Owners of 1:14 model trucks want a working loader crane: a radio-controlled hydraulic knuckle boom crane that picks up loads, folds away behind the cab and can be shown on a shelf or worked on a bench. It comes on its own stand with everything needed to run it except transmitter and charger, and also bolts to a truck's subframe. Specialist dealers sell and service it, so seals, hoses and battery must be replaceable with hand tools.

The driver controls slew, main boom, outer boom, telescope, stabilizer beams, each leg and an oil-driven tool at the tip. A load must stay up when power or radio signal is lost. Use is indoors.

The maker is a small model-engineering workshop. It can afford simple forming mandrels, but no moulds or press dies, and has two fitters.

| Target or limit | Value |
|---|---|
| Yearly volume | 100 |
| Reach, slew axis to hook | at least 0.8 m |
| Payload, all round, on the free stand | 0.2 kg at full reach; 1 kg at 0.3 m |
| Slew | at least 360°, one turn in 20 s |
| Main boom | at least 70° above level |
| Outer boom | folds back along the main boom; opens at least 10° past straight |
| Telescope fully out | within 20 s |
| Stabilizer legs | 300 mm apart when out; 30 mm travel; 60 N each |
| Parked width across the truck | at most 215 mm |
| Height on the stand | at most 340 mm |
| Stand | within a 400 mm circle |
| Mass, complete | at most 4.5 kg |
| Pumping time per charge | at least 10 min |
| Truck mounting | four M3 on 58 x 40 mm; frame 66 mm wide |

---

**What the crane must carry**

1. **Load cases.** I estimate the main boom at 0.25 kg, the outer boom at 0.25 kg and the extensions at 0.45 kg, fittings included. With 0.2 kg at full reach and the booms level, the main pivot sees about 5.3 N m, of which the payload gives 1.8. With 1 kg at 0.3 m it sees about 5.2 N m. These two cases size the booms, cylinders and slew bearing.

**Reaching 0.8 m from a parcel 215 mm wide**

2. **Five extensions.** The folded crane lies across the truck. The main boom is 172 mm between pivots and starts 29 mm behind the slew axis, so it gives 143 mm. The hook is 180 mm from the knuckle, drawn in. Each extension adds 115 mm. Four would reach 143 + 180 + 460 = 783 mm, too little; five reach 0.9 m.

3. **Tubes and pads.** The outer boom is 16 x 22 mm in 0.6 mm brass. The sections have 0.5 mm walls and a 0.3 mm gap, down to 7.8 x 13.8 mm. Flats at the two corners that lie lowest at work guide them sideways. Fully out, at least 44 mm stays inside the previous tube, with 36 mm between pad centres. The first joint carries about 2.4 N m, so 2400 / 36 = 67 N on each pair of acetal pads. The cost is droop: 0.1 mm of play per joint lowers the tip by about 5 mm.

4. **Cylinders outside the tubes.** The last section is 6.8 mm wide inside, and the smallest barrel is 7.5 mm. Five cylinders of 6 mm bore therefore lie outside, below the boom when parked and above it at work, each between two collars. At 20 bar each pushes 2 x 28.3 = 57 N. Each rod floats in its collar between two clips, so it doesn't bind when the boom bends.

**Folding back and opening past straight**

5. **Linkages at both joints.** The knuckle turns through 185°. A cylinder pinned straight to the boom would meet a dead centre first. Long links and short couplers avoid that, with a lever of 19 mm when the boom is straight. The main boom turns through 121°. A direct cylinder of the same 48 mm stroke would have a lever of about 13.5 mm at the ends; the linkage gives 16 mm there and 27 mm at level.

6. **Main cylinders.** A 14 mm bore at 20 bar gives 2 x 154 = 308 N. At level that is 308 x 0.027 = 8.3 N m against 5.3. At the knuckle it is 5.9 N m against about 3.6. At 30 bar proof, the barrel's 0.7 mm wall under the thread sees 3 x 14 / (2 x 0.7) = 30 MPa.

7. **A closed main boom.** When the main boom stands steep and the outer boom is level, slewing twists it. An open 1 mm channel is too soft for that. A soldered inner floor makes a flat box of its upper part, which also carries the outer boom's hoses. The knuckle cylinder lies below.

**Turning without winding up the hoses**

8. **Electric slew.** A rack on a 32 mm gear needs 100 mm of travel for one turn, so rack and travel alone take 200 mm before the cylinder ends. A worm gear motor is shorter and holds without power. It gives 1.5 N m; the 40:28 gears raise this to 2.1, or about 1.9 N m after losses, at 20°/s.

9. **Spindle and stop.** Nine hoses rise through a 12 mm bore. The steel spindle runs in two bronze bushes with centres 27.5 mm apart; a 5 N m overturning moment puts 5000 / 27.5 = 182 N on each. At a friction of 0.15 they take 2 x 182 x 0.15 x 0.009 = 0.5 of the 1.9 N m. A fixed stop can't allow a full turn, so a pin on the gear carries a loose ring round to a stop in the housing. Travel is 400°.

**Standing firm**

10. **Stabilizers.** Two beams slide in tubes side by side, so each can use nearly the full width: 85 mm of stroke, with 35 mm left inside. A leg of 6 mm bore would push 57 N, below the target; 8 mm gives 101 N.

11. **Stand.** Five legs within a 361 mm circle put the tipping line 138 mm from the centre. Hub and legs are steel, for their weight. Even so, the crane would weigh only 3.85 kg and, with 0.2 kg at full reach, bear on a point 136 mm out on its worse side. A 0.5 kg ballast plate, cut from 8 mm steel like the hub and screwed on it, brings that to 121 mm. It fills the gaps between the legs, except at the front, where a finger must reach the front panel. The box above them holds the power pack.

**Oil, power and signal**

12. **Power pack.** The pump gives 200 ml/min with relief at 24 bar. An extension at 35 mm/s takes 59 ml/min. All rods together displace about 9 ml; the tank holds 38. Seven servo valves have lock valves that trap the oil when the pump stops. On loss of signal the pump stops and the valves centre.

13. **Hoses and leads.** Hoses of 2 mm bow freely round the knuckle. The tool's three then run through trays on the telescope in rolling loops; shorter loops link the extension cylinders. The bow must never be tied. The slew motor's leads and the aerial leave through the opening in the box's top.

**Making 100 a year**

- Booms, column, base beam and trays: brass sheet, laser-cut, folded and soldered. Tabs locate the column's plates.
- Sections: stock round brass tube, drawn to shape over a mandrel and blackened, since paint would take up part of the 0.3 mm gap.
- Box: 1 mm steel sheet, with pressed-in nuts where panels come off.
- Pins and rods: stainless steel, turned and, but for the two headed pins, ground. Bushes: bronze.
- Barrels: drawn brass tube. A 15° cone, 0.1 mm wider than the seal, leads the piston in.
- Slew housing: milled from brass, both bush seats bored in one set-up.
- Bought: pump, valves, gear motor, radio, battery, nipples, seals and screws.

**Assembly and service**

1. Solder and paint the structures; build and test each cylinder.
2. Screw the column to the spindle; pin on the lift cylinder, main boom and links.
3. Nest the sections with their pads; add cylinders, trays and hook; pin the pack to the main boom.
4. Fit bushes, stop ring, motor and spindle, then gear and nut from below.
5. Add the base plate, then the base beam with its stabilizers.
6. Build the stand, screw the ballast to its hub and fill its box; mount the crane; add battery and front panel; connect the hoses through the open back, bleed, close the back and test.

Two screws free the front panel for battery and board; two free the back panel for the valve hoses.

**Check against the brief**

| Target | Verdict |
|---|---|
| Reach | Met: 0.9 m |
| 0.2 kg at full reach, lifting | Met on estimated masses with the booms level: about 200 of 308 N. To be tested with the main boom at its lowest, where 280 N leaves little for friction |
| 1 kg at 0.3 m, lifting | Met near level: 5.2 / 0.027 = 193 of 308 N. To be tested with the main boom at its lowest, where it asks about 310 N: more than the 308 N at 20 bar, but the relief valve allows 2.4 x 154 = 369 N, less friction; if that takes more than about 60 N, the lift cylinder needs a larger bore |
| Free standing, all round | Met by calculation at full reach: on the worse side, toward which the slew axis is offset, 5.4 N m / 44.6 N = 121 mm, inside the 138 mm line. Without the ballast, 5.4 / 39.7 = 136 mm would leave next to no margin. To be tested with 1 kg at 0.3 m: 4.6 / 52.5 = 88 mm, or about 100 mm on the worse side |
| Slew | Met: 400°, 18 s a turn |
| Boom angles | Met: 80° above level; folds to within 10° of the main boom; about 15° past straight |
| Telescope | Met: 575 / 35 = 16.4 s |
| Legs | Met: 337 mm apart, 35 mm travel, 101 N |
| Parked width | Met: about 191 mm |
| Height; stand | Met: about 305 mm; 361 mm |
| Mass | Met by calculation: 3.80 kg of pieces, about 0.05 kg of hoses and leads and 0.50 kg of ballast make 4.35 kg. To be weighed on the first crane |
| Pumping time | To be tested; 0.35 Ah / 1.6 A = 13 min for the pump alone. Ten minutes allow 2.1 A in all: if slew motor, servos and radio together draw over 0.5 A, the battery must grow |
| Truck mounting | Met: M3 holes on 58 x 40 mm, 66 mm over the rails |
| Controls | Met: seven valve sections and the slew motor serve all eight functions |
| Load held without power | To be tested for leakage |
| Service with hand tools | Met for hoses and battery; to be tested for seals, as sealant locks the cylinders' glands. A grade that hand tools can break loose must be chosen before release |
| Volume | Suits these processes. Not shown for two fitters, who must finish 50 each a year: the hours per crane have to be added up |

Trade-offs I accept, some with a point still open:

- With a heavy load, raise the main boom before running the telescope out.
- The legs reach only 63 mm below the underside of the crane's rails. A taller truck needs blocks under them. The brief gives no frame height, so this stays open until the buyer states it, and may call for longer leg cylinders.
- The receiver sits in a steel box with its aerial led out, so radio range must be tested, and the aerial rerouted if it is short.
- A 2.55 m truck scales to 182 mm, so the folded crane stands slightly proud.

Open test, which holds up the release:

- Tipping. With 0.2 kg at full reach, the slew axis, 25 mm off the stand's centre, leaves a calculated margin of only 17 mm on one side. Clamp the stand for work at full reach until tests show that margin. If they don't, its legs must be longer; the 400 mm circle leaves 19 mm for each.

design.py (build123d, millimetres) builds the pieces and their assembly, and ends with product, the parts list, where each made piece names the folder of its shop programs. Its other words: bodies: what moves as one, the first standing still; joins: how the copies of a body hold; joints: a tree, each at 0 in the pose drawn; stops: copies that meet at the end of a range; loops: pins that close a linkage; couples: gears, screws, belts and cables; followers: pushed along until they touch; cables: drawn only; order: each copy with the way it comes from, and how far; show: about six seconds of the product at work; pushed: stays until it is moved on; yearly: how many are made in a year; spec: the ratings, loads, sizes and flows of such a product; drives: what moves each axis; tools: tool points with their payload. Part 1 of 4:

FILE: design.py
"""Radio-controlled hydraulic knuckle boom crane, 1:14, parked on its stand."""

import math
from collections import namedtuple

from build123d import *


# ---- Threads, fits and sheet
PITCH = {1.6: 0.35, 2: 0.4, 2.5: 0.45, 3: 0.5, 4: 0.7}
CLEAR = {1.6: 1.8, 2: 2.2, 2.5: 2.7, 3: 3.4}
FINE = 0.5  # pitch of all barrel, gland, coupler and spindle threads
RUN = 0.04  # play of a running fit, off the shaft
DOWEL_GRIP = 0.02  # a ground dowel in a reamed hole
SEAM, BOND = 0.1, 0.06  # gaps of a soldered and of a bonded seat, on the diameter
LEAD, RELIEF = 0.3, 1  # lead-in chamfer; least width of a thread's relief
SUNK_D, SUNK_H = {2: 4.48, 3: 6.72}, {2: 1.24, 3: 1.86}  # ISO 10642 heads
CLINCH_HOLE = 4.2

# ---- Stand
LEGS, LEG_TURN = 5, 12
LEG_T, LEG_W, LEG_L, LEG_SLOPE, LEG_TIP = 3, 19, 124, 7, 171
LEG_HOLES, LEG_HOLE, LEG_PITCH = 6, 10, 20
HUB_Z, HUB_T, HUB_R, HUB_EYE = 20, 8, 34, 30
ARM_W, ARM_R, SLOT_W, SLOT_R = 11, 61, 3.1, 36
DOWEL_D, DOWEL_L = 3, 10
LEG_DOWELS = [(47, HUB_Z + HUB_T + DOWEL_D / 2), (56, HUB_Z - DOWEL_D / 2)]  # one bears on the hub, one under it
LEG_SCREW = (52, HUB_Z + HUB_T / 2)
POST_D, POST_H, POST_XY = 9, 16, 20.5
POSTS = [(sx * POST_XY, sy * POST_XY) for sx in (-1, 1) for sy in (-1, 1)]
RING_D, RING_BORE, RING_H, RING_LUG, RING_LUG_H, RING_NOTCH = 60, 42, 18, 12, 10, 9
RING_SLEEVE = 4.5
THUMB_TURN, THUMB_Z = 192, 14
BALLAST_R, BALLAST_T, BALLAST_SLOT, BALLAST_SCREWS = 62, 8, (37, 12), [(-24, 0), (24, 0)]  # each slot's start and width
BALLAST_GAP = [(-14, -25, 3), (-54, -60), (40, -70), (14, -25, 3)]  # a finger's way to the front panel

# ---- Box and subframe
BOX_W, BOX_D, BOX_H, BOX_T = 66, 76, 67, 1
BOX_Z = HUB_Z + HUB_T + POST_H
FLOOR = BOX_Z + BOX_T
RAIL_W, RAIL_H, RAIL_Y0, RAIL_Y1 = 8, 15, -45, 38
RAIL_X, RAIL_Z = (BOX_W - RAIL_W) / 2, BOX_Z + BOX_H
MOUNT_Y, MOUNT_WASHER = (-12, 28), (5.5, 0.6)  # four M3 on 58 x 40
SKIRT_T, SKIRT_DROP, SKIRT_TAB = 1.5, 3, 10
SKIRT_RAIL_Y, SKIRT_BOX_Y, SKIRT_BOX_Z = (-3, 18), (-30, 22), 105
SKIRT_SPARE_HOLES = [(-16, 0), (-3, 0)]
PANEL_FLANGE, PANEL_GAP, PANEL_PLAY, PANEL_SCREWS = 12.5, 0.3, 0.5, [(-31, z) for z in (56, 92)]  # the front comes off
FINGER_NOTCH = (24, 13)  # in the floor, behind the front
BACK_FLANGE, BACK_SCREWS = 11, [(x, 104.5) for x in (-21.5, 21.5)]  # so does the back
HOSE_WINDOW = (0, 14, 48, 38)  # centre and size of the opening in the box's top

# ---- Power pack, all of it
TANK = (51, 30, 36)
TANK_AT, TANK_FEET = (5.5, 21, FLOOR + 2), [(-15, 0), (4, 0)]
TANK_DRAIN, TANK_BREATHER, TANK_OUTLET, FILLER_AT, FILLER_D = (7, 12), (-19, 11), 21.5, (-15, 26.5), 7
PUMP_AT, PUMP_BLOCK, PUMP_MOTOR_D, PUMP_MOTOR_L = (9, -10, FLOOR), (14, 24, 26), 24, 30
PUMP_FEET, PUMP_PORT_Z, PUMP_MOTOR_Z = [(0, -6), (0, 6)], (8, 21), 14
RELIEF_SCREW, RELIEF_ACCESS = (-6, 17), 5
WORKING_BAR, RELIEF_BAR, PROOF_BAR, SUPPLY_VOLTS = 20, 24, 30, 11.1
SECTIONS = ["beams", "left leg", "right leg", "lift", "knuckle", "extensions", "tool"]
VALVES, VALVE_PITCH, VALVE_BLOCK, VALVE_FRAME, LOCK_H = len(SECTIONS), 8.6, (60.4, 12, 12), 4, 9
VALVE_AT = (0, 12, TANK_AT[2] + TANK[2])
VALVE_X = [(k - (VALVES - 1) / 2) * VALVE_PITCH for k in range(VALVES)]
VALVE_SCREWS, VALVE_INLET = [(k * VALVE_PITCH, 0) for k in (-1.5, 2.5)], (27, -8.1)
SERVO = (8, 19, 20)
SHELF_Y, SHELF_W, SHELF_FOOT, SHELF_H = -23.5, 60, 13, 64
SHELF_SCREWS = [(-18, -31.5), (18, -31.5)]
BATTERY, BATTERY_Z, BATTERY_PAD, BATTERY_GUARD, RIBBON = (54, 10, 28), 49.5, (20, 1, 20), (58, 0.25, 31), (12, 0.2)
BOARD_W, BOARD_H, BOARD_T, BOARD_AT = 54, 24, 1.6, (0, 96.5)
BATTERY_SOCKET, BATTERY_SOCKET_X = (6, 4, 3), 22
BOARD_HOLES, STANDOFF = [(x, y) for x in (-23.5, 23.5) for y in (-8.5, 8.5)], 4
BOARD_PLUGS = {"slew": -13.9, "pump": -3.9, "radio": 5.1, "battery": 15.1}  # along its lower edge
LEAD_WINDOW = (0, 80.5, 42, 8)
RECEIVER, RECEIVER_AT, CHANNELS = (13, 10, 26), (9.5, 61), VALVES + 2
SERVO_PLUG, PLUG_PITCH = (13, 7.9, 2.4), 2.54
CHARGE_AT, CHARGE_THREAD, CHARGE_DEPTH = (-17.5, 52.5), 8, 13
SWITCH_AT, SWITCH_CUT, SWITCH_RIM, SWITCH_DEPTH, SWITCH_TABS = (-12, 76), (19.2, 13), (21, 15, 2), 12.5, (0, -7)

# ---- Base beam and stabilizers
PLATE_T = 4
PLATE_Z = RAIL_Z + RAIL_H
BASE_Z = PLATE_Z + PLATE_T
PLATE_OUTLINE = [(-52, -34, 3), (52, -34, 3), (52, 2, 2), (77.5, 2, 2), (77.5, 37, 2), (-41, 37, 2), (-41, 5, 2), (-52, 5, 2)]
PLATE_WINDOW = (0, -18, 44, 22)
HOSE_SLOT = (-10, -0.35, 21, 3)
BEAM_Y, BEAM_L, BEAM_W, BEAM_H, BEAM_WALL = -15, 151, 13, 22, 0.8
BEAM_CAP_T, BEAM_CAP_HOLE, BEAM_CAP_Z = 1.5, 6, 4.5
BEAM_EYE, BEAM_EYE_X, BEAM_EYE_TAB = (9, 4.5, 1), 57.5, 5
REST, REST_X = 8, -66
GROMMET_D, GROMMET_BORE, GROMMET_LIP = 9, 4, 1.5
LUG, LUG_H, LUG_X = 5, 6, 43.5
SLIDER_L, SLIDER_W, SLIDER_H, SLIDER_WALL, BEAM_STROKE = 120, 11, 20, 0.6, 85
BEAM_RAM_Z = -4  # below the tube's middle
ANCHOR_X, ANCHOR_L, ANCHOR_H, ANCHOR_SPIGOT, ANCHOR_SCREWS = 45, 19, 7, (3, 4), (52.5, 60.5)
BRACKET_L, BRACKET_PROUD, BRACKET_SPIGOT, BRACKET_ROOF, BRACKET_EYE, BRACKET_SCREW_Z = 16, 1, 5, 1.5, 6, 6
ROD_PIN, ROD_PIN_L, ROD_PIN_AT, ROD_TIP = 1.5, 8, 2.5, 4.5  # from the end of the bracket's spigot
JACK_X = -BEAM_L / 2 - BRACKET_L / 2
JACK_STROKE, JACK_BASE_L, JACK_OUT = 35, 11.5, (0, 5)
BALL_NECK, BALL_NECK_L, BALL_REACH, JACK_CONE = 2.5, 3.8, 10.6, 1.5
DUMMY, DUMMY_AT, DUMMY_WALL, DUMMY_R, DUMMY_LID = (38, 26, 30), (57.5, 17), 0.8, 4, 1

# ---- Slew drive; heights from the top of the base plate
SLEW_X, SLEW_Y, SLEW_TRAVEL = 17.5, 18, 400
MODULE, WHEEL_TEETH, PINION_TEETH, GEAR_W, GEAR_Z, BACKLASH = 0.8, 40, 28, 5, 0.3, 0.06
PINION_X = -MODULE * (WHEEL_TEETH + PINION_TEETH) / 2
PINION_W, PINION_HUB, PINION_HUB_L, PINION_PLAY = 4.6, 14, 5, 0.3
TOWER_X0, TOWER_X1, TOWER_W, TOWER_H = -12.4, 20, 38, 44
DECK_X0, DECK_W, DECK_H, DECK_BLEND, GEAR_ROOM = -58, 32, 8.5, 3, 6
HOUSING_SCREWS = [(16, -15), (16, 15), (-38, -13), (-38, 13)]
LID_T, LID_X0, LID_LIP, LID_SCREWS = 2, -18, 0.7, [(x, y) for x in (-8.5, 16) for y in (-15, 15)]
UPPER_JOURNAL, LOWER_JOURNAL, JOURNAL_PLAY, BUSH_WALL, BUSH_L, BUSH_FLANGE = 20, 17, 0.07, 1, 10, 2
STOP_ROOM, STOP_T, STOP_BORE, STOP_D, STOP_PLAY = 7.5, 2, 27, 32.4, 0.15
STOP_PIN, STOP_PIN_L, STOP_PIN_R, STOP_LUG, STOP_LUG_R = 2.5, 6, 12, 4, 16.6
STOP_SWING = math.ceil(SLEW_TRAVEL / 2 - 180 + math.degrees(math.asin((STOP_PIN + STOP_LUG) / 2 / STOP_PIN_R)))  # the ring's lost motion, each way
THRUST_D, THRUST_T = 24.5, 2.5
FLANGE_D, FLANGE_T, FLANGE_Z = 32, 3, TOWER_H + THRUST_T
PILOT_D, PILOT_H, HOSE_BORE = 14, 1.5, 12
WHEEL_SEAT, WHEEL_HUB, WHEEL_HUB_L, NUT_THREAD, NUT_AF, NUT_T = 16, 21, 1.2, 15, 19, 2.5
NUT_TOP = GEAR_Z - WHEEL_HUB_L
SPINDLE_END = NUT_TOP - NUT_T
KEY_W, KEY_L, KEY_DEPTH, KEY_Z = 2, 6, 1.2, 2.2
FOOT_T, FOOT_SCREWS = 2, [(x, y) for x in (-6, 6) for y in (-12.3, 12.3)]
FOOT_TOP = BASE_Z + FLANGE_Z + FLANGE_T + FOOT_T
MOTOR_BOX, MOTOR_END, MOTOR_D, MOTOR_L, MOTOR_SHAFT, MOTOR_OUT = (46, 32, 25), 14.5, 24.4, 31, 6, 14
MOTOR_FLAT, MOTOR_BOSS, HEAD_ROOM, SENSOR_AT = 0.5, 10, 4.5, 3
MOTOR_HOLES = [(x, y) for x in (-25, 8) for y in (-9, 9)]
HOOD_T, HOOD_X0, HOOD_W, HOOD_H, HOOD_SCREWS, HOOD_SCREW_Z = 0.5, -102, 33.4, 34.3, (-44.5, -54.5), 4
HOOD_Y, HOOD_TAP = (DECK_W - HOOD_W) / 2 + HOOD_T, 4.2  # it lies against the back of the deck

# ---- Column, main boom and linkages: (from the slew axis, above the floor), parked
Linkage = namedtuple("Linkage", "pivot anchor knee lug base travel stroke")
LIFT = Linkage(Vector(29, 292), Vector(38, 284), Vector(10.5, 264), Vector(7.5, 274), Vector(-14, 191), 121, 47.9)
KNUCKLE = Linkage(Vector(-100, 178), Vector(-105, 191), Vector(-72, 205), Vector(-82, 180), Vector(-8, 268), 185, 57.9)
COLUMN_W, CHEEK_T, COLUMN_HEEL, COLUMN_BACK_L = 19.6, 1.5, 12.5, 84
COLUMN_TAB, BACK_TABS = 8, (16, 68)
PIVOT_BOSS_R, ANCHOR_BOSS_R, BASE_BOSS_R = 6, 5.5, 5
COLUMN_FRONT = [(9, 250, -10), (-6, 242, -2.5), (-12.5, 251, 4.5), (-20, 200.5, -3)]
BOOM_W, BOOM_T = 22, 1
BOOM_NOSE, BOOM_CREST, BOOM_NECK = Vector(-106.5, 202.5), Vector(-8.5, 295), Vector(10, 296.5)
BOOM_BELLY = [(-73.5, 195, -10), (-12, 246.5, -10), (-5.5, 267, 6), (5.5, 264, -4), (9.5, 274, 4.8), (18.3, 273, -3.6)]
BOOM_TAIL_R, BOOM_EAR_R, BOOM_TIP_R = 7, 6, 5
BOOM_FLOOR_L, BOOM_FLOOR_T, BOOM_FLOOR_H, BOOM_FLOOR_AT = 124, 0.8, 5.3, (10, 7)  # from the nose, and under the boom's back
BOOM_DRAINS, DRAIN_D = [(18, 287), (16, 280.5), (-1, 275)], 1.2
PIN_D, LINK_PIN_D, PIN_THREAD, PIN_TAP = 4, 5, 2.5, 6
PIVOT_BUSH, LINK_BUSH, LINK_BUSH_L = 6, 7, 25.7
LINK_GAP, LINK_T, LINK_R = 26, 1.5, 4
COUPLER_GAP, COUPLER_T, COUPLER_R = 15.6, 2, 4.5
EYE_W, EYE_L = 15.2, 8.5
SPACER_L = 1.8
Clip = namedtuple("Clip", "groove d t")
CLIPS = {3: Clip(2.3, 6, 0.6), PIN_D: Clip(3.2, 7, 0.6), LINK_PIN_D: Clip(4, 9, 0.7)}  # DIN 6799, by the pin's diameter
CLIP_PLAY, COUPLER_SPAN = 0.2, COUPLER_GAP + 2 * COUPLER_T

# ---- Telescopic pack: u along it from the knuckle pivot, v across, w upward as parked
PACK_ANGLE, PACK_OFFSET = 32, -26
TUBE_W, TUBE_H, TUBE_GAP, TUBE_KEEL, TUBE_MID = 16, 22, 0.3, 5, -3
TUBE_REAR, TUBE_MITRE, SECTION_TAIL = -10, 35, -2.5
STAGES, STAGE_STROKE = 5, 115
TUBE_WALLS = [0.6] + [0.5] * STAGES  # the outer boom is folded; the sections are drawn to shape from stock round tube of 20, 18, 17, 15 and 13
COLLAR_U, COLLAR_T, COLLAR_PITCH, COLLAR_RIM, LOBE_R = 154, 2.5, 4, 2, 4
COLLAR_LEGS = [(0,), (0, 1), (0, 2, 1), (0, 2, 3), (4, 3), (4,)]  # the seats that each collar's leg runs through
TIP_L = 5.5
RAM_TOP, RAM_PITCH = -20.5, 9.6
RAM_SEATS = [(side * RAM_PITCH / 2, RAM_TOP - row * RAM_PITCH * math.sin(math.radians(60))) for side, row in ((-1, 0), (0, 1), (-1, 2), (1, 2), (1, 0))]
RAM_PORTS = [180, 180, 205, 270, 300]
ROD_HOLE, ROD_END_PLAY = 3.6, 0.05  # each rod floats in the collar that it pushes
JAM_NUT_AF, JAM_NUT_T = 7, 1.5
PAD, PEG_HOLE, PEG_H, PEG_PITCH, PAD_EDGE = (8, 2.5, 0.25), 1.5, 0.45, 4, 0.3
ARM_TAIL, BRIDGE_U, BRIDGE_W, ARM_BOSS_R = 48, 30, (-14, -5.5), 5
ARM_TENON, ARM_TENON_AT = (14, 4), (39, -9.5)
DOUBLER_T = 1
GUARD = [(-5.5, 3), (-17.5, -14), (-15, -17, 2), (15, -33, 2), (17, -29, 1), (8, -24, 3), (3, -17, 3), (3, 3)]
SIDE_STRIP = (6, 50, -13.5, -5)
FOOT_PLATE = [(12, -20, 2), (20.5, -25, 1.5), (20.5, -14, 1), (60, -14, 1), (60, 3, 1), (51, 3, 1), (49, 9, 2), (45, 9, 2), (43, 3, 1), (12, 3, 1)]
Tray = namedtuple("Tray", "stage rear front floor straps")
TRAYS = [Tray(0, 20, 136, 8.5, (112,)), Tray(1, 41.5, 161.5, -7, (44, 70, 105, 133)), Tray(3, 62, 169.5, -22.5, (64.5, 91, 127, 152)), Tray(5, 88, 177.5, -42, ())]
TRAY_V, TRAY_W, TRAY_T, TRAY_WALL = -19, 8.5, 0.5, 5
STRAP_H, STRAP_L, STRAP_LAP, GRIP = 5, 5, 3.5, (5, 8, 3)
TRAY_SCREWS, TRAY_ARM, TRAY_NOSE, TRAY_DOUBLER_L = (-1.65, 1.65), 3, 2.25, 10
TRAY_STAYS, STAY_T, STAY_TENON, STAY_W, STAY_TONGUE = (31, 128), 1.5, 3, -1, 2
TRAY_TIES, TIE_W, TIE_T, TIE_SEAT = (93, 124), 1.8, 0.5, 2.4
COUPLING_THREAD, COUPLING_RING, COUPLINGS, CLIP_RISE = 5, 4, [(-13, 2), (-13, -6.5)], 7
CLIP_SEAT = TRAYS[-1].floor + TRAY_T
COUPLING_SEATS = [*COUPLINGS, (TRAY_V, CLIP_SEAT + CLIP_RISE)]
HOSE_PITCH, HOSE_BEND = 2.1, 6
HOSE_TIES = [(0, -4.5, -9.5, -60), (2, 26, -19, 215), (2, 38, -36, 40), (4, 63, -47.5, 0)]  # stage, u, w, heading
HOOK_AT, HOOK_CHEEK_T, SHACKLE_L, SHACKLE_R, SHACKLE_T, SHACKLE_EYE = (179.5, 13.35), 2, 15, 3.3, 2, 4.5
HOOK_SLEEVE = 3.8
HOOK_T, HOOK_L, HOOK_R, HOOK_BOWL, HOOK_THROAT = 3, 15, 4.6, 2.4, 2.8

# ---- Cylinders
Ram = namedtuple("Ram", "bore tube rod gland stud ring cord length nose")
MAIN, SMALL, JACK = Ram(14, 16, 6, 18, 4, 11, 1.5, 7.5, 0), Ram(6, 7.5, 3, 9, 2, 4.2, 1, 7, 5), Ram(8, 10, 4, 12, 3, 6.2, 1, 8.5, 0)
PISTON_L, PISTON_PLAY, PLUG_L, BASE_L, SOCKET_L, SPOUT_L = 6, 0.08, 3, 7, 4.5, 1.3
SQUEEZE, GROOVE = 0.8, 1.3  # depth and width of an O-ring groove, in cords
MOUTH_ANGLE, MOUTH_PLAY, MOUTH_LIP_R, MOUTH_BLEND_R = 15, 0.1, 0.1, 1  # a barrel's lead-in (ISO 3601-2), so much wider than the piston's seal
CHAMBER_L, SEAL_Z, PORT_Z, BASE_PORT_Z, PORT_FLAT, BASE_FLAT, PORT_SEAT = 4, 5.35, 2.5, -3, 0.55, 0.8, 5
PORT, PORT_DEPTH, OIL_WAY, MAIN_OIL_X = 3, 2.7, 1.5, 4.3
PISTON_STUD, EYE_STUD, NOSE_L = 5.5, 5.5, RELIEF + JAM_NUT_T + COLLAR_T
BARB_Z, BARB_REACH, BARB_L, BARB_TWIN, BARB_SLEEVE, HOSE, PUMP_HOSE, WIRE = 2, 6.5, 4.5, 1.1, 2.4, 2, 3, 1.4
JUMPER_U, JUMPER_BOW = (94, 74), 6.2  # each loop rolls by half a stroke
JUMPER_WAYS = [[(-10.4, -18), (-11.8, -24), (-7, -29.5)], [(-7.5, -28.8), (-12, -34), (-10, -40.7)], [(-9.5, -41), (-3, -45), (4.5, -43)], [(6.5, -43), (11.5, -35.5), (9, -26.5)]]  # v and w round each loop's bend

UP, DOWN = (Align.CENTER, Align.CENTER, Align.MIN), (Align.CENTER, Align.CENTER, Align.MAX)


# ---- Sketches
def outline(points):
    """A polygon; a third number rounds that corner."""
    corners = [Vector(p[0], p[1]) for p in points]
    edges, ends = [], []
    for k, p in enumerate(points):
        here = corners[k]
        back, on = (corners[k - 1] - here).normalized(), (corners[(k + 1) % len(points)] - here).normalized()
        radius, half = p[2] if len(p) > 2 else 0, math.radians(back.get_angle(on)) / 2
        ends.append((here + back * radius / math.tan(half), here + on * radius / math.tan(half)))
        if radius:
            edges.append(Edge.make_three_point_arc(ends[-1][0], here + (back + on).normalized() * (radius / math.sin(half) - radius), ends[-1][1]))
    return face_of(edges + [Edge.make_line(ends[k - 1][1], ends[k][0]) for k in range(len(ends)) if (ends[k - 1][1] - ends[k][0]).length > 1e-6])


def tangent(a, b):
    """Direction of the line that runs from circle a to circle b, with positive radii on its left."""
    return math.atan2(b[1] - a[1], b[0] - a[0]) - math.asin((b[2] - a[2]) / math.dist(a[:2], b[:2]))


def belt(circles):
    """The outline drawn anticlockwise round (x, y, radius); radius 0 is a corner, a negative one a hollow."""
    rim = lambda c, way: Vector(c[0] + c[2] * math.sin(way), c[1] - c[2] * math.cos(way))
    edges = []
    for k, c in enumerate(circles):
        after = circles[(k + 1) % len(circles)]
        come, go = tangent(circles[k - 1], c), tangent(c, after)
        edges.append(Edge.make_line(rim(c, go), rim(after, go)))
        if c[2]:
            sweep = (go - come) % math.copysign(math.tau, c[2])
            edges.append(Edge.make_three_point_arc(rim(c, come), rim(c, come + sweep / 2), rim(c, go)))
    return face_of(edges)


def face_of(edges):
    face = Face(Wire.combine(edges)[0])
    return face if face.normal_at().Z > 0 else -face


def turned(*points):
    """The half section of a turned piece from (diameter, z); a third number chamfers that corner."""
    corners, half = [Vector(p[0] / 2, p[1]) for p in points], []
    for k, p in enumerate(points):
        sides = (corners[k - 1], corners[(k + 1) % len(points)])
        half += [corners[k] + (side - corners[k]).normalized() * p[2] for side in sides] if len(p) > 2 else [corners[k]]
    return Plane.XZ * outline([(p.X, p.Y) for p in half])


def channel(width, left, right, t):
    """A folded U, open upward, its inside radius one thickness."""
    x = width / 2
    return outline([(-x, left), (-x, 0, 2 * t), (x, 0, 2 * t), (x, right), (x - t, right), (x - t, t, t), (t - x, t, t), (t - x, left)])


def hexagon_points(inset):
    """The boom section, so far inside the outer boom's skin."""
    v, w, keel = TUBE_W / 2 - inset, TUBE_H / 2 - inset, TUBE_KEEL - inset * (2 - math.sqrt(2))
    return [(-v, -w), (v, -w), (v, w - keel), (v - keel, w), (keel - v, w), (-v, w - keel)]


def boom_section(stage, inside=0):
    """That stage's skin, or a line so far inside it, with an inside radius of one wall."""
    return outline([(*p, 2 * TUBE_WALLS[stage] - inside) for p in hexagon_points(inset(stage) + inside)])


def box_section(width, height, wall):
    """A folded tube, its inside radius one wall."""
    with BuildSketch() as section:
        RectangleRounded(width, height, 2 * wall)
        RectangleRounded(width - 2 * wall, height - 2 * wall, wall, mode=Mode.SUBTRACT)
    return section.sketch


def involute(teeth):
    """A spur wheel with 20 degree flanks and a tooth on +X."""
    pitch = MODULE * teeth / 2
    base, tip, root = pitch * math.cos(math.radians(20)), pitch + MODULE, pitch - 1.25 * MODULE
    roll = lambda r: math.tan(math.acos(base / r)) - math.acos(base / r)
    half = lambda r: (math.pi * MODULE / 2 - BACKLASH) / (2 * pitch) + roll(pitch) - roll(max(r, base))
    at = lambda r, a: Vector(r * math.cos(a), r * math.sin(a))
    low, step, edges = max(base, root), math.tau / teeth, []
    for a in (k * step for k in range(teeth)):
        for side in (-1, 1):
            edges.append(Edge.make_spline([at(r, a + side * half(r)) for r in (low + (tip - low) * k / 4 for k in range(5))]))
            if low > root:
                edges.append(Edge.make_line(at(root, a + side * half(low)), at(low, a + side * half(low))))
        edges.append(Edge.make_three_point_arc(at(tip, a - half(tip)), at(tip, a), at(tip, a + half(tip))))
        edges.append(Edge.make_three_point_arc(at(root, a + half(low)), at(root, a + step / 2), at(root, a + step - half(low))))
    return face_of(edges)


def blind(d, depth):
    """A tapped blind hole down from z = 0: the thread, then the core for the tap's lead."""
    with BuildPart() as hole:
        Cylinder(d / 2, depth, align=DOWN)
        Cylinder((d - PITCH[d]) / 2, depth + 1.6 * PITCH[d], align=DOWN)
    return hole.part


def facing(point, way):
    """A place whose +Z points that way."""
    return Location(Plane(point, z_dir=way))


def circle(point, radius):
    return (point.X, point.Y, radius)


def heading(vector):
    return math.degrees(math.atan2(vector.Y, vector.X))


def collar_u(stage):
    """The rear face of that stage's collar; stage 0 is the outer boom."""
    return COLLAR_U + stage * COLLAR_PITCH


def inset(stage):
    return sum(TUBE_WALLS[:stage]) + stage * TUBE_GAP


# ---- Stand
def make_stand_leg():
    tip = Location((LEG_TIP, LEG_W / 2), -LEG_SLOPE)
    with BuildPart() as leg:
        with BuildSketch():
            with Locations(tip * Pos(-LEG_L / 2, 0)):
                SlotCenterToCenter(LEG_L, LEG_W)
            with Locations(*[tip * Pos(-k * LEG_PITCH, 0) for k in range(LEG_HOLES)]):
                Circle(LEG_HOLE / 2, mode=Mode.SUBTRACT)
            with Locations(*LEG_DOWELS):
                Circle((DOWEL_D - DOWEL_GRIP) / 2, mode=Mode.SUBTRACT)
            with Locations(LEG_SCREW):
                Circle(CLEAR[3] / 2, mode=Mode.SUBTRACT)
        extrude(amount=LEG_T / 2, both=True)
    return leg.part


def make_hub():
    with BuildPart() as hub:
        with BuildSketch() as star:
            Circle(HUB_R)
            with PolarLocations(ARM_R / 2, LEGS, LEG_TURN):
                RectangleRounded(ARM_R, ARM_W, 1.5)
            fillet([v for v in star.vertices() if abs(math.hypot(v.X, v.Y) - HUB_R) < 0.01 and abs(v.Y) > 0.01], 14)
            with PolarLocations(ARM_R, LEGS, LEG_TURN):
                SlotOverall(2 * (ARM_R - SLOT_R), SLOT_W, mode=Mode.SUBTRACT)
            Circle(HUB_EYE / 2, mode=Mode.SUBTRACT)
            with Locations(*POSTS):
                Circle(CLEAR[3] / 2, mode=Mode.SUBTRACT)
            with Locations(*BALLAST_SCREWS):
                Circle(3 / 2, mode=Mode.SUBTRACT)
        extrude(amount=HUB_T)
        forks = [Rot(0, 0, LEG_TURN + k * 360 / LEGS) * Pos(LEG_SCREW[0], 0, LEG_SCREW[1] - HUB_Z) * Rot(90, 0, 0) for k in range(LEGS)]
        with Locations(*forks):
            Cylinder(CLEAR[3] / 2, ARM_W, align=UP, mode=Mode.SUBTRACT)
            Cylinder(3 / 2, ARM_W, align=DOWN, mode=Mode.SUBTRACT)
    return hub.part


def make_ballast():
    """Lies on the hub, round the posts, and fills the gaps between the legs, but for the front one."""
    start, width = BALLAST_SLOT
    with BuildPart() as ballast:
        with BuildSketch():
            Circle(BALLAST_R)
            Circle(HUB_EYE / 2, mode=Mode.SUBTRACT)
            with PolarLocations(BALLAST_R, LEGS, LEG_TURN):  # clears the legs and their dowels
                Rectangle(2 * (BALLAST_R - start), width, mode=Mode.SUBTRACT)
            add(outline(BALLAST_GAP), mode=Mode.SUBTRACT)
            with Locations(*POSTS):
                Circle(POST_D / 2 + 0.5, mode=Mode.SUBTRACT)
            with Locations(*BALLAST_SCREWS):
                Circle(CLEAR[3] / 2, mode=Mode.SUBTRACT)
        extrude(amount=BALLAST_T)
    return ballast.part


def make_post():
    with BuildPart() as post:
        revolve(turned((3, 0), (POST_D, 0, LEAD), (POST_D, POST_H, LEAD), (3, POST_H)))
    return post.part


def make_clamp_ring():
    """Its lugs lie against the hub at z = 0."""
    with BuildPart() as ring:
        with BuildSketch() as plan:
            Circle(RING_D / 2)
            with Locations(*POSTS):
                Circle(RING_LUG / 2)
            fillet([v for v in plan.vertices() if abs(math.hypot(v.X, v.Y) - RING_D / 2) < 0.01 and abs(v.Y) > 1], 3.5)
        extrude(amount=-RING_LUG_H)
        Cylinder(RING_D / 2, RING_H, align=DOWN)
        with Locations(*[(x, y, -RING_LUG_H) for x, y in POSTS]):
            Cylinder(RING_NOTCH / 2, RING_H, align=DOWN, mode=Mode.SUBTRACT)
            Hole((RING_SLEEVE + 0.1) / 2)
        Hole(RING_BORE / 2)
        with Locations(Rot(0, 0, THUMB_TURN) * facing((0, 0, THUMB_Z - HUB_Z), (1, 0, 0))):
            Cylinder(3 / 2, RING_D, align=UP, mode=Mode.SUBTRACT)
    return ring.part


def make_ring_sleeve():
    """Carries the screw's force through the plastic lug to the hub."""
    with BuildPart() as sleeve:
        Cylinder(RING_SLEEVE / 2, RING_LUG_H, align=DOWN)
        Hole(3.2 / 2)
    return sleeve.part


# ---- Box and subframe
def make_box_tray():
    with BuildPart() as tray:
        extrude(Plane.XZ.offset(BOX_D / 2) * channel(BOX_W, BOX_H - BOX_T, BOX_H - BOX_T, BOX_T), BOX_D - BOX_T, dir=(0, 1, 0))
        with Locations(*[facing((0, y, SKIRT_BOX_Z - BOX_Z), (1, 0, 0)) for y in SKIRT_BOX_Y]):
            Hole(CLINCH_HOLE / 2)
        with Locations(*POSTS, *SHELF_SCREWS, *[(TANK_AT[0] + x, TANK_AT[1] + y) for x, y in TANK_FEET], *[(PUMP_AT[0] + x, PUMP_AT[1] + y) for x, y in PUMP_FEET]):
            Hole(CLEAR[3] / 2, 2 * BOX_T)
        with BuildSketch():
            with Locations((0, -BOX_D / 2)):
                RectangleRounded(FINGER_NOTCH[0], 2 * FINGER_NOTCH[1], 4)
        extrude(amount=BOX_T, mode=Mode.SUBTRACT)
        with BuildSketch(Plane((BOX_W / 2, 0, -BOX_Z), (0, 1, 0), (1, 0, 0))):  # the right wall's openings
            with Locations(SWITCH_AT):
                Rectangle(*SWITCH_CUT)
            with Locations((PUMP_AT[1] + RELIEF_SCREW[0], FLOOR + RELIEF_SCREW[1])):  # a key reaches the relief valve
                Circle(RELIEF_ACCESS / 2)
            with Locations(CHARGE_AT):
                Circle(CHARGE_THREAD / 2 + 0.1)
            with Locations(*PANEL_SCREWS):
                Circle(CLEAR[2.5] / 2)
        extrude(amount=-BOX_T, mode=Mode.SUBTRACT)
    return tray.part


def make_box_cover():
    """The top, at z = 0, with a flange for the back panel."""
    t, y = BOX_T, BOX_D / 2 - BOX_T
    with BuildPart() as cover:
        with Locations((0, -BOX_D / 2)):
            Box(BOX_W, BOX_D - 3 * t, t, align=(Align.CENTER, Align.MIN, Align.MAX))
        extrude(Plane.YZ * outline([(0, 0), (0, -t), (y - t, -t, t), (y - t, -BACK_FLANGE), (y, -BACK_FLANGE), (y, 0, 2 * t)]), BOX_W / 2 - t - PANEL_PLAY, both=True)
        with Locations(*[facing((x, y, z - RAIL_Z), (0, 1, 0)) for x, z in BACK_SCREWS]):
            Hole(CLINCH_HOLE / 2, 2 * t)
        with BuildSketch():
            with Locations(HOSE_WINDOW[:2]):
                RectangleRounded(*HOSE_WINDOW[2:], 5)
            with Locations(*[(s * RAIL_X, y) for s in (-1, 1) for y in MOUNT_Y]):
                Circle(CLEAR[3] / 2)
        extrude(amount=-BOX_T, mode=Mode.SUBTRACT)
    return cover.part


def make_back_panel():
    """Drawn in (x, height above the floor). Behind it lie the valves' barbs and the receiver's plugs."""
    with BuildPart() as panel:
        with BuildSketch():
            with Locations((0, BOX_Z + BOX_H / 2)):
                RectangleRounded(BOX_W, BOX_H, 1)
            with Locations(*BACK_SCREWS):
                Circle(CLEAR[2.5] / 2, mode=Mode.SUBTRACT)
            with Locations((TANK_AT[0] + FILLER_AT[0], TANK_AT[2] + FILLER_AT[1])):  # over the tank's filler plug
                Circle(FILLER_D / 2 + 1, mode=Mode.SUBTRACT)
        extrude(amount=BOX_T)
    return panel.part


def make_front_panel():
    """Its face lies at y = 0, the box's floor at z = 0. Two screws free it, and a finger through the floor draws it out."""
    t, width, top = BOX_T, BOX_W - 2 * BOX_T - PANEL_PLAY, BOX_H - 2 * BOX_T - PANEL_GAP
    with BuildPart() as panel:
        extrude(Plane.XY.offset(t + PANEL_GAP) * channel(width, PANEL_FLANGE, PANEL_FLANGE, t), top - t - PANEL_GAP)
        with Locations((0, 0, PANEL_GAP)):  # reaches down between the tray's bends
            Box(width - 4 * t, t, t, align=(Align.CENTER, Align.MIN, Align.MIN))
        with Locations((0, 0, -t)):  # and into the floor's notch
            Box(FINGER_NOTCH[0] - 2 * PANEL_PLAY - PANEL_GAP, t, 2 * t, align=(Align.CENTER, Align.MIN, Align.MIN))
        with Locations((0, SKIRT_BOX_Y[0] + BOX_D / 2 - 3.5, SKIRT_BOX_Z - FLOOR - 4)):  # clears the walls' nuts
            Box(BOX_W, PANEL_FLANGE, BOX_H, align=(Align.CENTER, Align.MIN, Align.MIN), mode=Mode.SUBTRACT)
        with Locations(*[facing((width / 2, y + BOX_D / 2, z - FLOOR), (1, 0, 0)) for y, z in PANEL_SCREWS]):
            Hole(CLINCH_HOLE / 2, 2 * t)
    return panel.part


def make_rail():
    with BuildPart() as rail:
        with Locations((0, (RAIL_Y0 + RAIL_Y1) / 2, 0)):
            Box(RAIL_W, RAIL_Y1 - RAIL_Y0, RAIL_H, align=UP)
        with Locations(*[(0, y, RAIL_H) for y in MOUNT_Y]):
            Hole(CLEAR[3] / 2)
        with Locations(*[facing((0, y, RAIL_H / 2), (1, 0, 0)) for y in SKIRT_RAIL_Y]):
            Hole(2.5 / 2)
    return rail.part


def make_rail_skirt():
    """Drawn in (y, height above the rail's underside)."""
    low, tab = SKIRT_BOX_Z - RAIL_Z, SKIRT_TAB / 2
    tabs = [p for y in SKIRT_BOX_Y for p in ((y - tab, -SKIRT_DROP, 1), (y - tab, low - 4, 2), (y + tab, low - 4, 2), (y + tab, -SKIRT_DROP, 1))]
    with BuildPart() as skirt:
        extrude(outline([(RAIL_Y0, -SKIRT_DROP, 1), *tabs, (RAIL_Y1 - 6, -SKIRT_DROP, 2), (RAIL_Y1, 5, 2), (RAIL_Y1, RAIL_H, 1), (RAIL_Y0, RAIL_H, 1)]), SKIRT_T)
        with Locations(*[(y, low) for y in SKIRT_BOX_Y], *[(y, RAIL_H / 2) for y in SKIRT_RAIL_Y], *SKIRT_SPARE_HOLES):
            Hole(CLEAR[2.5] / 2)
    return skirt.part


def make_shelf():
    """Carries battery and board."""
    t = BOX_T
    with BuildPart() as shelf:
        extrude(Plane.YZ * outline([(-SHELF_FOOT, 0), (0, 0, 2 * t), (0, SHELF_H), (-t, SHELF_H), (-t, t, t), (-SHELF_FOOT, t)]), SHELF_W / 2, both=True)
        with Locations(*[(x, y - SHELF_Y) for x, y in SHELF_SCREWS]):
            Hole(CLINCH_HOLE / 2, 2 * t)
        with Locations(*[facing((BOARD_AT[0] + x, 0, BOARD_AT[1] + z - FLOOR), (0, 1, 0)) for x, z in BOARD_HOLES]):
            Hole(CLINCH_HOLE / 2, 2 * t)
        with BuildSketch():  # over the floor's notch
            with Locations((0, -SHELF_FOOT)):
                RectangleRounded(FINGER_NOTCH[0], 2 * (SHELF_FOOT - 4 * t), 4)
        extrude(amount=t, mode=Mode.SUBTRACT)
        with BuildSketch(Plane.XZ):  # a way for the leads
            with Locations((LEAD_WINDOW[0], LEAD_WINDOW[1] - FLOOR)):
                SlotOverall(*LEAD_WINDOW[2:])
        extrude(amount=t, mode=Mode.SUBTRACT)
    return shelf.part


def make_control_board():
    """Fuse, 5 V converter, pulse decoder, slew bridge and pump switch."""
    with BuildPart() as board:
        Box(BOARD_W, BOARD_H, BOARD_T, align=UP)
        with Locations(*BOARD_HOLES):
            Hole(CLEAR[2.5] / 2)
    return board.part


# ---- Base beam and stabilizers
def make_base_plate():
    with BuildPart() as plate:
        with BuildSketch():
            add(outline(PLATE_OUTLINE))
            with Locations(PLATE_WINDOW[:2]):
                RectangleRounded(*PLATE_WINDOW[2:], 4, mode=Mode.SUBTRACT)
            with Locations(HOSE_SLOT[:2]):
                SlotOverall(*HOSE_SLOT[2:], mode=Mode.SUBTRACT)
            with Locations((SLEW_X, SLEW_Y)):
                Circle(NUT_AF / 2 + 2, mode=Mode.SUBTRACT)
            with Locations((SLEW_X + PINION_X, SLEW_Y)):
                Circle((PINION_HUB + PINION_PLAY) / 2, mode=Mode.SUBTRACT)  # backs the pinion's hub when the motor's shaft gives
        extrude(amount=PLATE_T)
        with Locations(*[(s * RAIL_X, y) for s in (-1, 1) for y in MOUNT_Y]):
            Hole(3 / 2)
        with Locations(*lug_places()):
            Hole(CLEAR[2] / 2)
        with Locations(*[Location((SLEW_X + x, SLEW_Y + y, 0), (180, 0, 0)) for x, y in HOUSING_SCREWS]):
            CounterSinkHole(CLEAR[3] / 2, SUNK_D[3] / 2, counter_sink_angle=90)
    return plate.part


def lug_places():
    return [(sx * LUG_X, BEAM_Y + sy * (BEAM_W + LUG / 2)) for sy in (-1, 1) for sx in (-1, 1)]


def make_beam_tube():
    with BuildPart() as tube:
        extrude(Plane.YZ * box_section(BEAM_W, BEAM_H, BEAM_WALL), BEAM_L / 2, both=True)
        with Locations(*[facing((x, -BEAM_W / 2, BEAM_RAM_Z), (0, -1, 0)) for x in ANCHOR_SCREWS]):
            Hole(CLEAR[2] / 2, 2 * BEAM_WALL)
        with Locations((BEAM_EYE_X, 0, -BEAM_H / 2)):
            Box(BEAM_EYE_TAB + SEAM, BEAM_EYE[2] + SEAM, 4 * BEAM_WALL, mode=Mode.SUBTRACT)
    return tube.part


def make_beam_eye():
    """Hangs under the tube, its tab in the tube's floor."""
    length, drop, t = BEAM_EYE
    with BuildPart() as eye:
        with BuildSketch():
            add(outline([(-length / 2, 0), (-length / 2, -drop, 1), (length / 2, -drop, 1), (length / 2, 0)]))
            Rectangle(BEAM_EYE_TAB, 2 * (BEAM_WALL - SEAM))
            with Locations((0, -drop / 2)), GridLocations(length / 2 - 0.5, 0, 2, 1):
                SlotOverall(3, 1.8, mode=Mode.SUBTRACT)
        extrude(amount=t / 2, both=True)
    return eye.part


def rest_seat():
    """Height and slope of the rear guard's lower edge over the rest, parked."""
    a, b = [Vector(SLEW_X, 0) + KNUCKLE.pivot + Vector(p[:2]).rotate(Axis.Z, PACK_ANGLE) for p in GUARD[2:4]]
    return a.Y + (REST_X - a.X) * (b - a).Y / (b - a).X - BASE_Z - BEAM_H, heading(b - a)


def make_boom_rest():
    """Stands on both tubes and takes the parked pack on its rear guard."""
    height, slope = rest_seat()
    rise = REST / 2 * math.tan(math.radians(slope))
    with BuildPart() as rest:
        extrude(Plane.XZ * outline([(-REST / 2, 0), (REST / 2, 0), (REST / 2, height + rise), (-REST / 2, height - rise)]), REST / 2, both=True)
    return rest.part


def make_beam_cap():
    with BuildPart() as cap:
        with BuildSketch():
            RectangleRounded(BEAM_W - 0.6, BEAM_H - 0.6, 1)
            with Locations((0, BEAM_CAP_Z)):
                Circle(BEAM_CAP_HOLE / 2, mode=Mode.SUBTRACT)
        extrude(amount=BEAM_CAP_T)
    return cap.part


def make_beam_lug():
    with BuildPart() as lug:
        Box(LUG, LUG, LUG_H, align=UP)
        Hole(2 / 2)
    return lug.part


def make_stabilizer_beam():
    with BuildPart() as beam:
        extrude(Plane.YZ * box_section(SLIDER_W, SLIDER_H, SLIDER_WALL), SLIDER_L)
        with Locations(facing((BRACKET_SPIGOT - ROD_PIN_AT, 0, BEAM_RAM_Z), (0, 1, 0))):  # a punch reaches the rod's pin
            Hole((ROD_PIN + 0.5) / 2)
    return beam.part


def make_beam_anchor():
    """Holds the beam cylinder's spigot at its origin."""
    with BuildPart() as anchor:
        with Locations((0, BEAM_WALL - BEAM_W / 2, 0)):
            Box(ANCHOR_L, SLIDER_W, ANCHOR_H, align=(Align.MIN, Align.MIN, Align.CENTER))
        with Locations(facing((0, 0, 0), (-1, 0, 0))):
            Hole((ANCHOR_SPIGOT[0] + SEAM) / 2, ANCHOR_SPIGOT[1] + 0.5)
        with Locations(*[facing((x - ANCHOR_X, 0, 0), (0, 1, 0)) for x in ANCHOR_SCREWS]):
            Hole(2 / 2)
    return anchor.part


def make_leg_bracket():
    """On the leg's axis, at the height of the beam's middle."""
    spigot = (SLIDER_W - 2 * SLIDER_WALL - SEAM, SLIDER_H - 2 * SLIDER_WALL - SEAM)
    with BuildPart() as bracket:
        with BuildSketch(Plane.YZ):
            with Locations((-BRACKET_PROUD / 2, 0)):
                RectangleRounded(BEAM_W + BRACKET_PROUD, SLIDER_H, 1)
        extrude(amount=BRACKET_L / 2, both=True)
        with BuildSketch(Plane.YZ.offset(BRACKET_L / 2)):
            RectangleRounded(*spigot, 1)
        extrude(amount=BRACKET_SPIGOT)
        with Locations((0, 0, SLIDER_H / 2 - BRACKET_ROOF)):
            Cylinder(JACK.tube / 2 + 0.05, SLIDER_H, align=DOWN, mode=Mode.SUBTRACT)
        Hole(BRACKET_EYE / 2)
        with Locations(facing((BRACKET_L / 2 + BRACKET_SPIGOT, 0, BEAM_RAM_Z), (1, 0, 0))):
            Hole(SMALL.rod / 2 + 0.15, ROD_TIP + 0.5)
        with Locations(facing((BRACKET_L / 2 + BRACKET_SPIGOT - ROD_PIN_AT, 0, BEAM_RAM_Z), (0, 1, 0))):
            Hole(ROD_PIN / 2)
        with Locations(facing((0, 0, BRACKET_SCREW_Z), (0, -1, 0))):
            Cylinder(2.5 / 2, BEAM_W, align=UP, mode=Mode.SUBTRACT)
    return bracket.part


def make_dummy_tank():
    with BuildPart() as tank:
        with BuildSketch():
            RectangleRounded(*DUMMY[:2], DUMMY_R)
            offset(amount=-DUMMY_WALL, mode=Mode.SUBTRACT)
        extrude(amount=DUMMY[2])
    return tank.part


def make_dummy_tank_lid():
    with BuildPart() as lid:
        with BuildSketch():
            RectangleRounded(*DUMMY[:2], DUMMY_R)
        extrude(amount=DUMMY_LID)
    return lid.part


# ---- Slew drive, about the slew axis
def make_slew_housing():
    upper, lower = UPPER_JOURNAL + 2 * BUSH_WALL, LOWER_JOURNAL + 2 * BUSH_WALL
    motor_screws = [(PINION_X + x, y) for x, y in MOTOR_HOLES]
    with BuildPart() as housing:
        extrude(outline([(TOWER_X0, -TOWER_W / 2), (TOWER_X1, -TOWER_W / 2, 1), (TOWER_X1, TOWER_W / 2, 1), (TOWER_X0, TOWER_W / 2)]), TOWER_H)
        extrude(outline([(DECK_X0, -DECK_W / 2, 1), (TOWER_X0, -DECK_W / 2, DECK_BLEND), (TOWER_X0, -TOWER_W / 2), (0, -TOWER_W / 2),
                         (0, TOWER_W / 2), (TOWER_X0, TOWER_W / 2), (TOWER_X0, DECK_W / 2, DECK_BLEND), (DECK_X0, DECK_W / 2, 1)]), DECK_H)
        with BuildSketch():  # room for wheel, pinion and the motor's screws
            Circle(MODULE * WHEEL_TEETH / 2 + MODULE + 0.5)
            with Locations((PINION_X, 0)):
                Circle(MODULE * PINION_TEETH / 2 + MODULE + 0.5)
            with Locations(*motor_screws):
                Circle(HEAD_ROOM)
        extrude(amount=GEAR_ROOM, mode=Mode.SUBTRACT)
        with BuildSketch():  # room for the stop ring; the ends of the curved slot stop its lug
            swing = STOP_SWING - math.degrees(STOP_PLAY / STOP_LUG_R)
            Circle(STOP_D / 2 + STOP_PLAY)
            SlotArc(Edge.make_circle(STOP_LUG_R, start_angle=-swing, end_angle=swing), STOP_LUG + 2 * STOP_PLAY)
        extrude(amount=STOP_ROOM, mode=Mode.SUBTRACT)
        revolve(turned((0, 0), (lower, 0), (lower, TOWER_H - BUSH_L), (upper, TOWER_H - BUSH_L), (upper, TOWER_H - LEAD), (upper + 2 * LEAD, TOWER_H), (0, TOWER_H)), mode=Mode.SUBTRACT)
        with Locations((PINION_X, 0, DECK_H)):
            Hole((MOTOR_BOSS + 1) / 2, DECK_H)
        with Locations(*[Location((x, y, GEAR_ROOM), (180, 0, 0)) for x, y in motor_screws]):
            CounterSinkHole(CLEAR[3] / 2, SUNK_D[3] / 2, DECK_H, 90)
        with Locations(*[Location((x, y, 0), (180, 0, 0)) for x, y in HOUSING_SCREWS]):
            add(blind(3, 6), mode=Mode.SUBTRACT)
        with Locations(*[(x, y, TOWER_H) for x, y in LID_SCREWS]):
            add(blind(2, 4.5), mode=Mode.SUBTRACT)
        with Locations(*[facing((x, DECK_W / 2, HOOD_SCREW_Z), (0, 1, 0)) for x in HOOD_SCREWS]):
            add(blind(2, HOOD_TAP), mode=Mode.SUBTRACT)
    return housing.part


def make_housing_lid():
    x, y = TOWER_X1 + LID_LIP, TOWER_W / 2 + LID_LIP
    with BuildPart() as lid:
        extrude(outline([(LID_X0, -y, 1.5), (x, -y, 1.5), (x, y, 1.5), (LID_X0, y, 1.5)]), LID_T)
        Hole(THRUST_D / 2 + 0.15)
        with Locations(*[(x, y, LID_T) for x, y in LID_SCREWS]):
            CounterSinkHole(CLEAR[2] / 2, SUNK_D[2] / 2, counter_sink_angle=90)
    return lid.part


def make_upper_bush():
    d = UPPER_JOURNAL + 2 * BUSH_WALL - BOND
    with BuildPart() as bush:
        revolve(turned((UPPER_JOURNAL, 0), (d, 0, LEAD), (d, BUSH_L), (UPPER_JOURNAL, BUSH_L, LEAD)))
    return bush.part


def make_lower_bush():
    d, flange = LOWER_JOURNAL + 2 * BUSH_WALL - BOND, LOWER_JOURNAL + 4
    with BuildPart() as bush:
        revolve(turned((LOWER_JOURNAL, -BUSH_FLANGE), (flange, -BUSH_FLANGE), (flange, 0), (d, 0), (d, BUSH_L, LEAD), (LOWER_JOURNAL, BUSH_L, LEAD)))
    return bush.part


def make_thrust_washer():
    with BuildPart() as washer:
        revolve(turned((UPPER_JOURNAL + 0.2, 0), (THRUST_D, 0), (THRUST_D, THRUST_T, LEAD), (UPPER_JOURNAL + 0.2, THRUST_T, LEAD)))
    return washer.part


def make_spindle():
    end, seat, top = SPINDLE_END, GEAR_Z + GEAR_W, FLANGE_Z + FLANGE_T
    upper, lower, step, relief = UPPER_JOURNAL - JOURNAL_PLAY, LOWER_JOURNAL - JOURNAL_PLAY, TOWER_H - BUSH_L + 0.5, NUT_THREAD - 0.8
    with BuildPart() as spindle:
        revolve(turned((HOSE_BORE, end, LEAD), (NUT_THREAD, end, LEAD), (NUT_THREAD, NUT_TOP - 0.7), (relief, NUT_TOP - 0.7), (relief, NUT_TOP + 0.3), (WHEEL_SEAT - RUN, NUT_TOP + 0.3, LEAD),
                       (WHEEL_SEAT - RUN, seat), (lower, seat), (lower, step), (upper, step, LEAD), (upper, FLANGE_Z), (FLANGE_D, FLANGE_Z, LEAD), (FLANGE_D, top), (PILOT_D - RUN, top),
                       (PILOT_D - RUN, top + PILOT_H, LEAD), (HOSE_BORE, top + PILOT_H, LEAD)))
        with BuildSketch(Plane.YZ.offset(WHEEL_SEAT / 2 - KEY_DEPTH)):
            with Locations((0, KEY_Z)):
                SlotOverall(KEY_L, KEY_W, rotation=90)
        extrude(amount=2 * KEY_DEPTH, mode=Mode.SUBTRACT)
        with Locations(*[(x, y, top) for x, y in FOOT_SCREWS]):
            Hole(2 / 2, FLANGE_T)
    return spindle.part


def make_slew_wheel():
    with BuildPart() as wheel:
        extrude(involute(WHEEL_TEETH), GEAR_W)
        Cylinder(WHEEL_HUB / 2, WHEEL_HUB_L, align=DOWN)
        Hole(WHEEL_SEAT / 2)
        Box(WHEEL_SEAT / 2 + 1, KEY_W, 2 * GEAR_W, align=(Align.MIN, Align.CENTER, Align.CENTER), mode=Mode.SUBTRACT)  # DIN 6885 keyway
        with Locations((-STOP_PIN_R, 0)):
            Hole((STOP_PIN - DOWEL_GRIP) / 2)
    return wheel.part


def make_stop_ring():
    """The wheel's pin meets its inner lug and takes it along until its outer lug meets the housing, at 200 degrees each way."""
    tip, root = STOP_PIN_R - STOP_PIN / 2, STOP_BORE / 2
    with BuildPart() as ring:
        with BuildSketch():
            Circle(STOP_D / 2)
            Circle(STOP_BORE / 2, mode=Mode.SUBTRACT)
            add(outline([(tip, -STOP_LUG / 2, 0.5), (root, -STOP_LUG / 2), (root, STOP_LUG / 2), (tip, STOP_LUG / 2, 0.5)]))
            with Locations((STOP_LUG_R, 0)):
                Circle(STOP_LUG / 2)
        extrude(amount=STOP_T)
    return ring.part


def shaft_section():
    """The D of the gear motor's shaft."""
    with BuildSketch() as section:
        Circle(MOTOR_SHAFT / 2)
        with Locations((MOTOR_SHAFT - MOTOR_FLAT, 0)):
            Rectangle(MOTOR_SHAFT, MOTOR_SHAFT, mode=Mode.SUBTRACT)
    return section.sketch

def make_slew_pinion():
    """The flat in its bore carries the torque; the set screw only keeps it from sliding."""
    with BuildPart() as pinion:
        extrude(involute(PINION_TEETH), PINION_W)
        revolve(turned((0, -PINION_HUB_L), (PINION_HUB, -PINION_HUB_L, LEAD), (PINION_HUB, 0), (0, 0)))
        extrude(shaft_section(), PINION_HUB_L + PINION_W, both=True, mode=Mode.SUBTRACT)
        with Locations(facing((0, 0, -PINION_HUB_L / 2), (1, 0, 0))):
            Cylinder(3 / 2, PINION_HUB, align=UP, mode=Mode.SUBTRACT)
    return pinion.part


def make_spindle_nut():
    with BuildPart() as nut:
        with BuildSketch():
            RegularPolygon(NUT_AF / 2, 6, major_radius=False)
            Circle(NUT_THREAD / 2, mode=Mode.SUBTRACT)
        extrude(amount=NUT_T)
    return nut.part


def make_motor_hood():
    t, x0, x1 = HOOD_T, HOOD_X0 + 2 * HOOD_T, TOWER_X0 - 0.2
    with BuildPart() as hood:
        extrude(Pos(x0, 0, HOOD_H) * (Plane.YZ.rotated((180, 0, 0)) * channel(HOOD_W, HOOD_H, HOOD_H, t)), x1 - x0, dir=(1, 0, 0))
        with Locations((x1, 0, 0)):  # clears the deck's blend
            Box(2 * DECK_BLEND, HOOD_W, DECK_H + 0.3, align=UP, mode=Mode.SUBTRACT)
        extrude(Plane.XZ * outline([(HOOD_X0, 0), (HOOD_X0 + t, 0), (HOOD_X0 + t, HOOD_H - t, t), (x0, HOOD_H - t), (x0, HOOD_H), (HOOD_X0, HOOD_H, 2 * t)]), HOOD_W / 2 - 3 * t, both=True)
        with Locations((HOOD_X0, 0, 0)):
            Box(t, HOOD_W, HOOD_H - 4 * t, align=(Align.MIN, Align.CENTER, Align.MIN))
        with Locations(*[facing((x, HOOD_W / 2, HOOD_SCREW_Z), (0, 1, 0)) for x in HOOD_SCREWS]):
            Hole(CLEAR[2] / 2, 2 * t)
        with Locations((-LUG_X - SLEW_X, -HOOD_W / 2, 0)):  # clears the beam's lug
            Box(LUG + 1, 4 * t, LUG_H + 4, align=UP, mode=Mode.SUBTRACT)
    return hood.part


# ---- Column and main boom; plates lie in (from the slew axis, above the floor)
def make_column_foot():
    with BuildPart() as foot:
        Cylinder(FLANGE_D / 2, FOOT_T, align=UP)
        Hole(PILOT_D / 2)
        with Locations(*FOOT_SCREWS):
            Hole(CLEAR[2] / 2)
        with GridLocations(0, COLUMN_W - CHEEK_T, 1, 2):
            Box(COLUMN_TAB + 2 * SEAM, CHEEK_T + SEAM, 2 * FOOT_T, mode=Mode.SUBTRACT)
    return foot.part


def column_back():
    """The cheeks' rear edge, from the heel upward."""
    return Location((COLUMN_HEEL, FOOT_TOP), math.degrees(tangent((COLUMN_HEEL, FOOT_TOP, 0), circle(LIFT.anchor, ANCHOR_BOSS_R))))


def make_column_cheek():
    with BuildPart() as cheek:
        extrude(belt([(-COLUMN_HEEL, FOOT_TOP, 0), (COLUMN_HEEL, FOOT_TOP, 0), circle(LIFT.anchor, ANCHOR_BOSS_R), circle(LIFT.pivot, PIVOT_BOSS_R), *COLUMN_FRONT, circle(LIFT.base, BASE_BOSS_R)]), CHEEK_T)
        with Locations((0, FOOT_TOP)):  # a tab in the foot
            Box(COLUMN_TAB, FOOT_T - SEAM, CHEEK_T, align=(Align.CENTER, Align.MAX, Align.MIN))
        with Locations(*[column_back() * Pos(x, 0) for x in BACK_TABS]):  # notches for the back's tabs
            Box(COLUMN_TAB + 2 * SEAM, 2 * CHEEK_T, 4 * CHEEK_T, mode=Mode.SUBTRACT)
        for centre, d in ((LIFT.pivot, PIVOT_BUSH + SEAM), (LIFT.anchor, LINK_BUSH + SEAM), (LIFT.base, PIN_D)):
            with Locations(centre):
                Hole(d / 2)
    return cheek.part


def make_column_back():
    with BuildPart() as back:
        Box(COLUMN_BACK_L, COLUMN_W - 2 * CHEEK_T, CHEEK_T, align=(Align.MIN, Align.CENTER, Align.MIN))
        with Locations(*[(x, 0) for x in BACK_TABS]):
            Box(COLUMN_TAB, COLUMN_W, CHEEK_T, align=UP)
    return back.part


def boom_side():
    """The main boom's side, from the nose round the belly and tail to the crest."""
    along = (BOOM_CREST - BOOM_NOSE).normalized()
    drop = Vector(along.Y, -along.X) * 2.5 * BOOM_T
    ends = [circle(p, 0) for p in (BOOM_NECK, BOOM_CREST + drop + along * 1.5, BOOM_CREST + drop, BOOM_CREST - drop, BOOM_NOSE - drop, BOOM_NOSE + drop)]
    return belt([*ends, circle(KNUCKLE.anchor, BOOM_EAR_R), circle(KNUCKLE.pivot, BOOM_TIP_R), *BOOM_BELLY, circle(LIFT.pivot, BOOM_TAIL_R)])


def make_main_boom():
    along = (BOOM_CREST - BOOM_NOSE).normalized()
    with BuildPart() as boom:
        extrude(Plane(BOOM_NOSE - along * 30, x_dir=(0, 0, 1), z_dir=along) * channel(BOOM_W, 45, 45, BOOM_T), 200)
        extrude(boom_side(), BOOM_W, both=True, mode=Mode.INTERSECT)
        with Locations(LIFT.pivot, LIFT.lug, KNUCKLE.pivot, KNUCKLE.base):
            Hole(PIN_D / 2)
        with Locations(KNUCKLE.anchor):
            Hole((LINK_BUSH + SEAM) / 2)
        with Locations(*BOOM_DRAINS):
            Hole(DRAIN_D / 2)
    return boom.part


def make_boom_cap():
    """Closes the top between the crest and the hose opening."""
    with BuildPart() as cap:
        Box((BOOM_NECK - BOOM_CREST).length - 1.5, BOOM_W - 2 * BOOM_T, BOOM_T, align=(Align.MAX, Align.CENTER, Align.MAX))
    return cap.part


def make_boom_floor():
    """Closes the boom to a box against twist, and is the duct of the hoses to the outer boom. Its flanges lap the walls and stand in the bends."""
    with BuildPart() as floor:
        extrude(Plane.YZ * channel(BOOM_W - 2 * BOOM_T - SEAM, BOOM_FLOOR_H, BOOM_FLOOR_H, BOOM_FLOOR_T), BOOM_FLOOR_L)
    return floor.part


def make_link(length, t, anchor_r, knee_r, anchor_d, knee_d, belly=()):
    with BuildPart() as link:
        extrude(belt([(0, 0, anchor_r), *belly, (length, 0, knee_r)]), t)
        Hole(anchor_d / 2)
        with Locations((length, 0)):
            Hole(knee_d / 2)
    return link.part


def make_lift_link():
    return make_link((LIFT.knee - LIFT.anchor).length, LINK_T, LINK_R, LINK_R, PIN_D, PIN_D)


def make_knuckle_link():
    return make_link((KNUCKLE.knee - KNUCKLE.anchor).length, LINK_T, LINK_R + 0.5, LINK_R, PIN_D, PIN_D, [(20, 25, 30)])


def make_lift_coupler():
    return make_link((LIFT.knee - LIFT.lug).length, COUPLER_T, COUPLER_R, COUPLER_R, PIVOT_BUSH + SEAM, LINK_PIN_D)


def make_knuckle_coupler():
    return make_link((KNUCKLE.knee - KNUCKLE.lug).length, COUPLER_T, COUPLER_R, COUPLER_R, LINK_PIN_D, LINK_PIN_D)


def make_sleeve(bore, d, length):
    with BuildPart() as sleeve:
        revolve(turned((bore, -length / 2, 0.2), (d, -length / 2, LEAD), (d, length / 2, LEAD), (bore, length / 2, 0.2)))
    return sleeve.part


def make_pivot_bush():
    return make_sleeve(PIN_D, PIVOT_BUSH, COLUMN_W)


def make_link_bush():
    return make_sleeve(LINK_PIN_D, LINK_BUSH, LINK_BUSH_L)


def make_spacer():
    """Soldered inside the boom's wall, it bears the knuckle cylinder's pin with it."""
    with BuildPart() as spacer:
        revolve(turned((PIN_D, 0), (8, 0), (8, SPACER_L), (PIN_D, SPACER_L)))
    return spacer.part
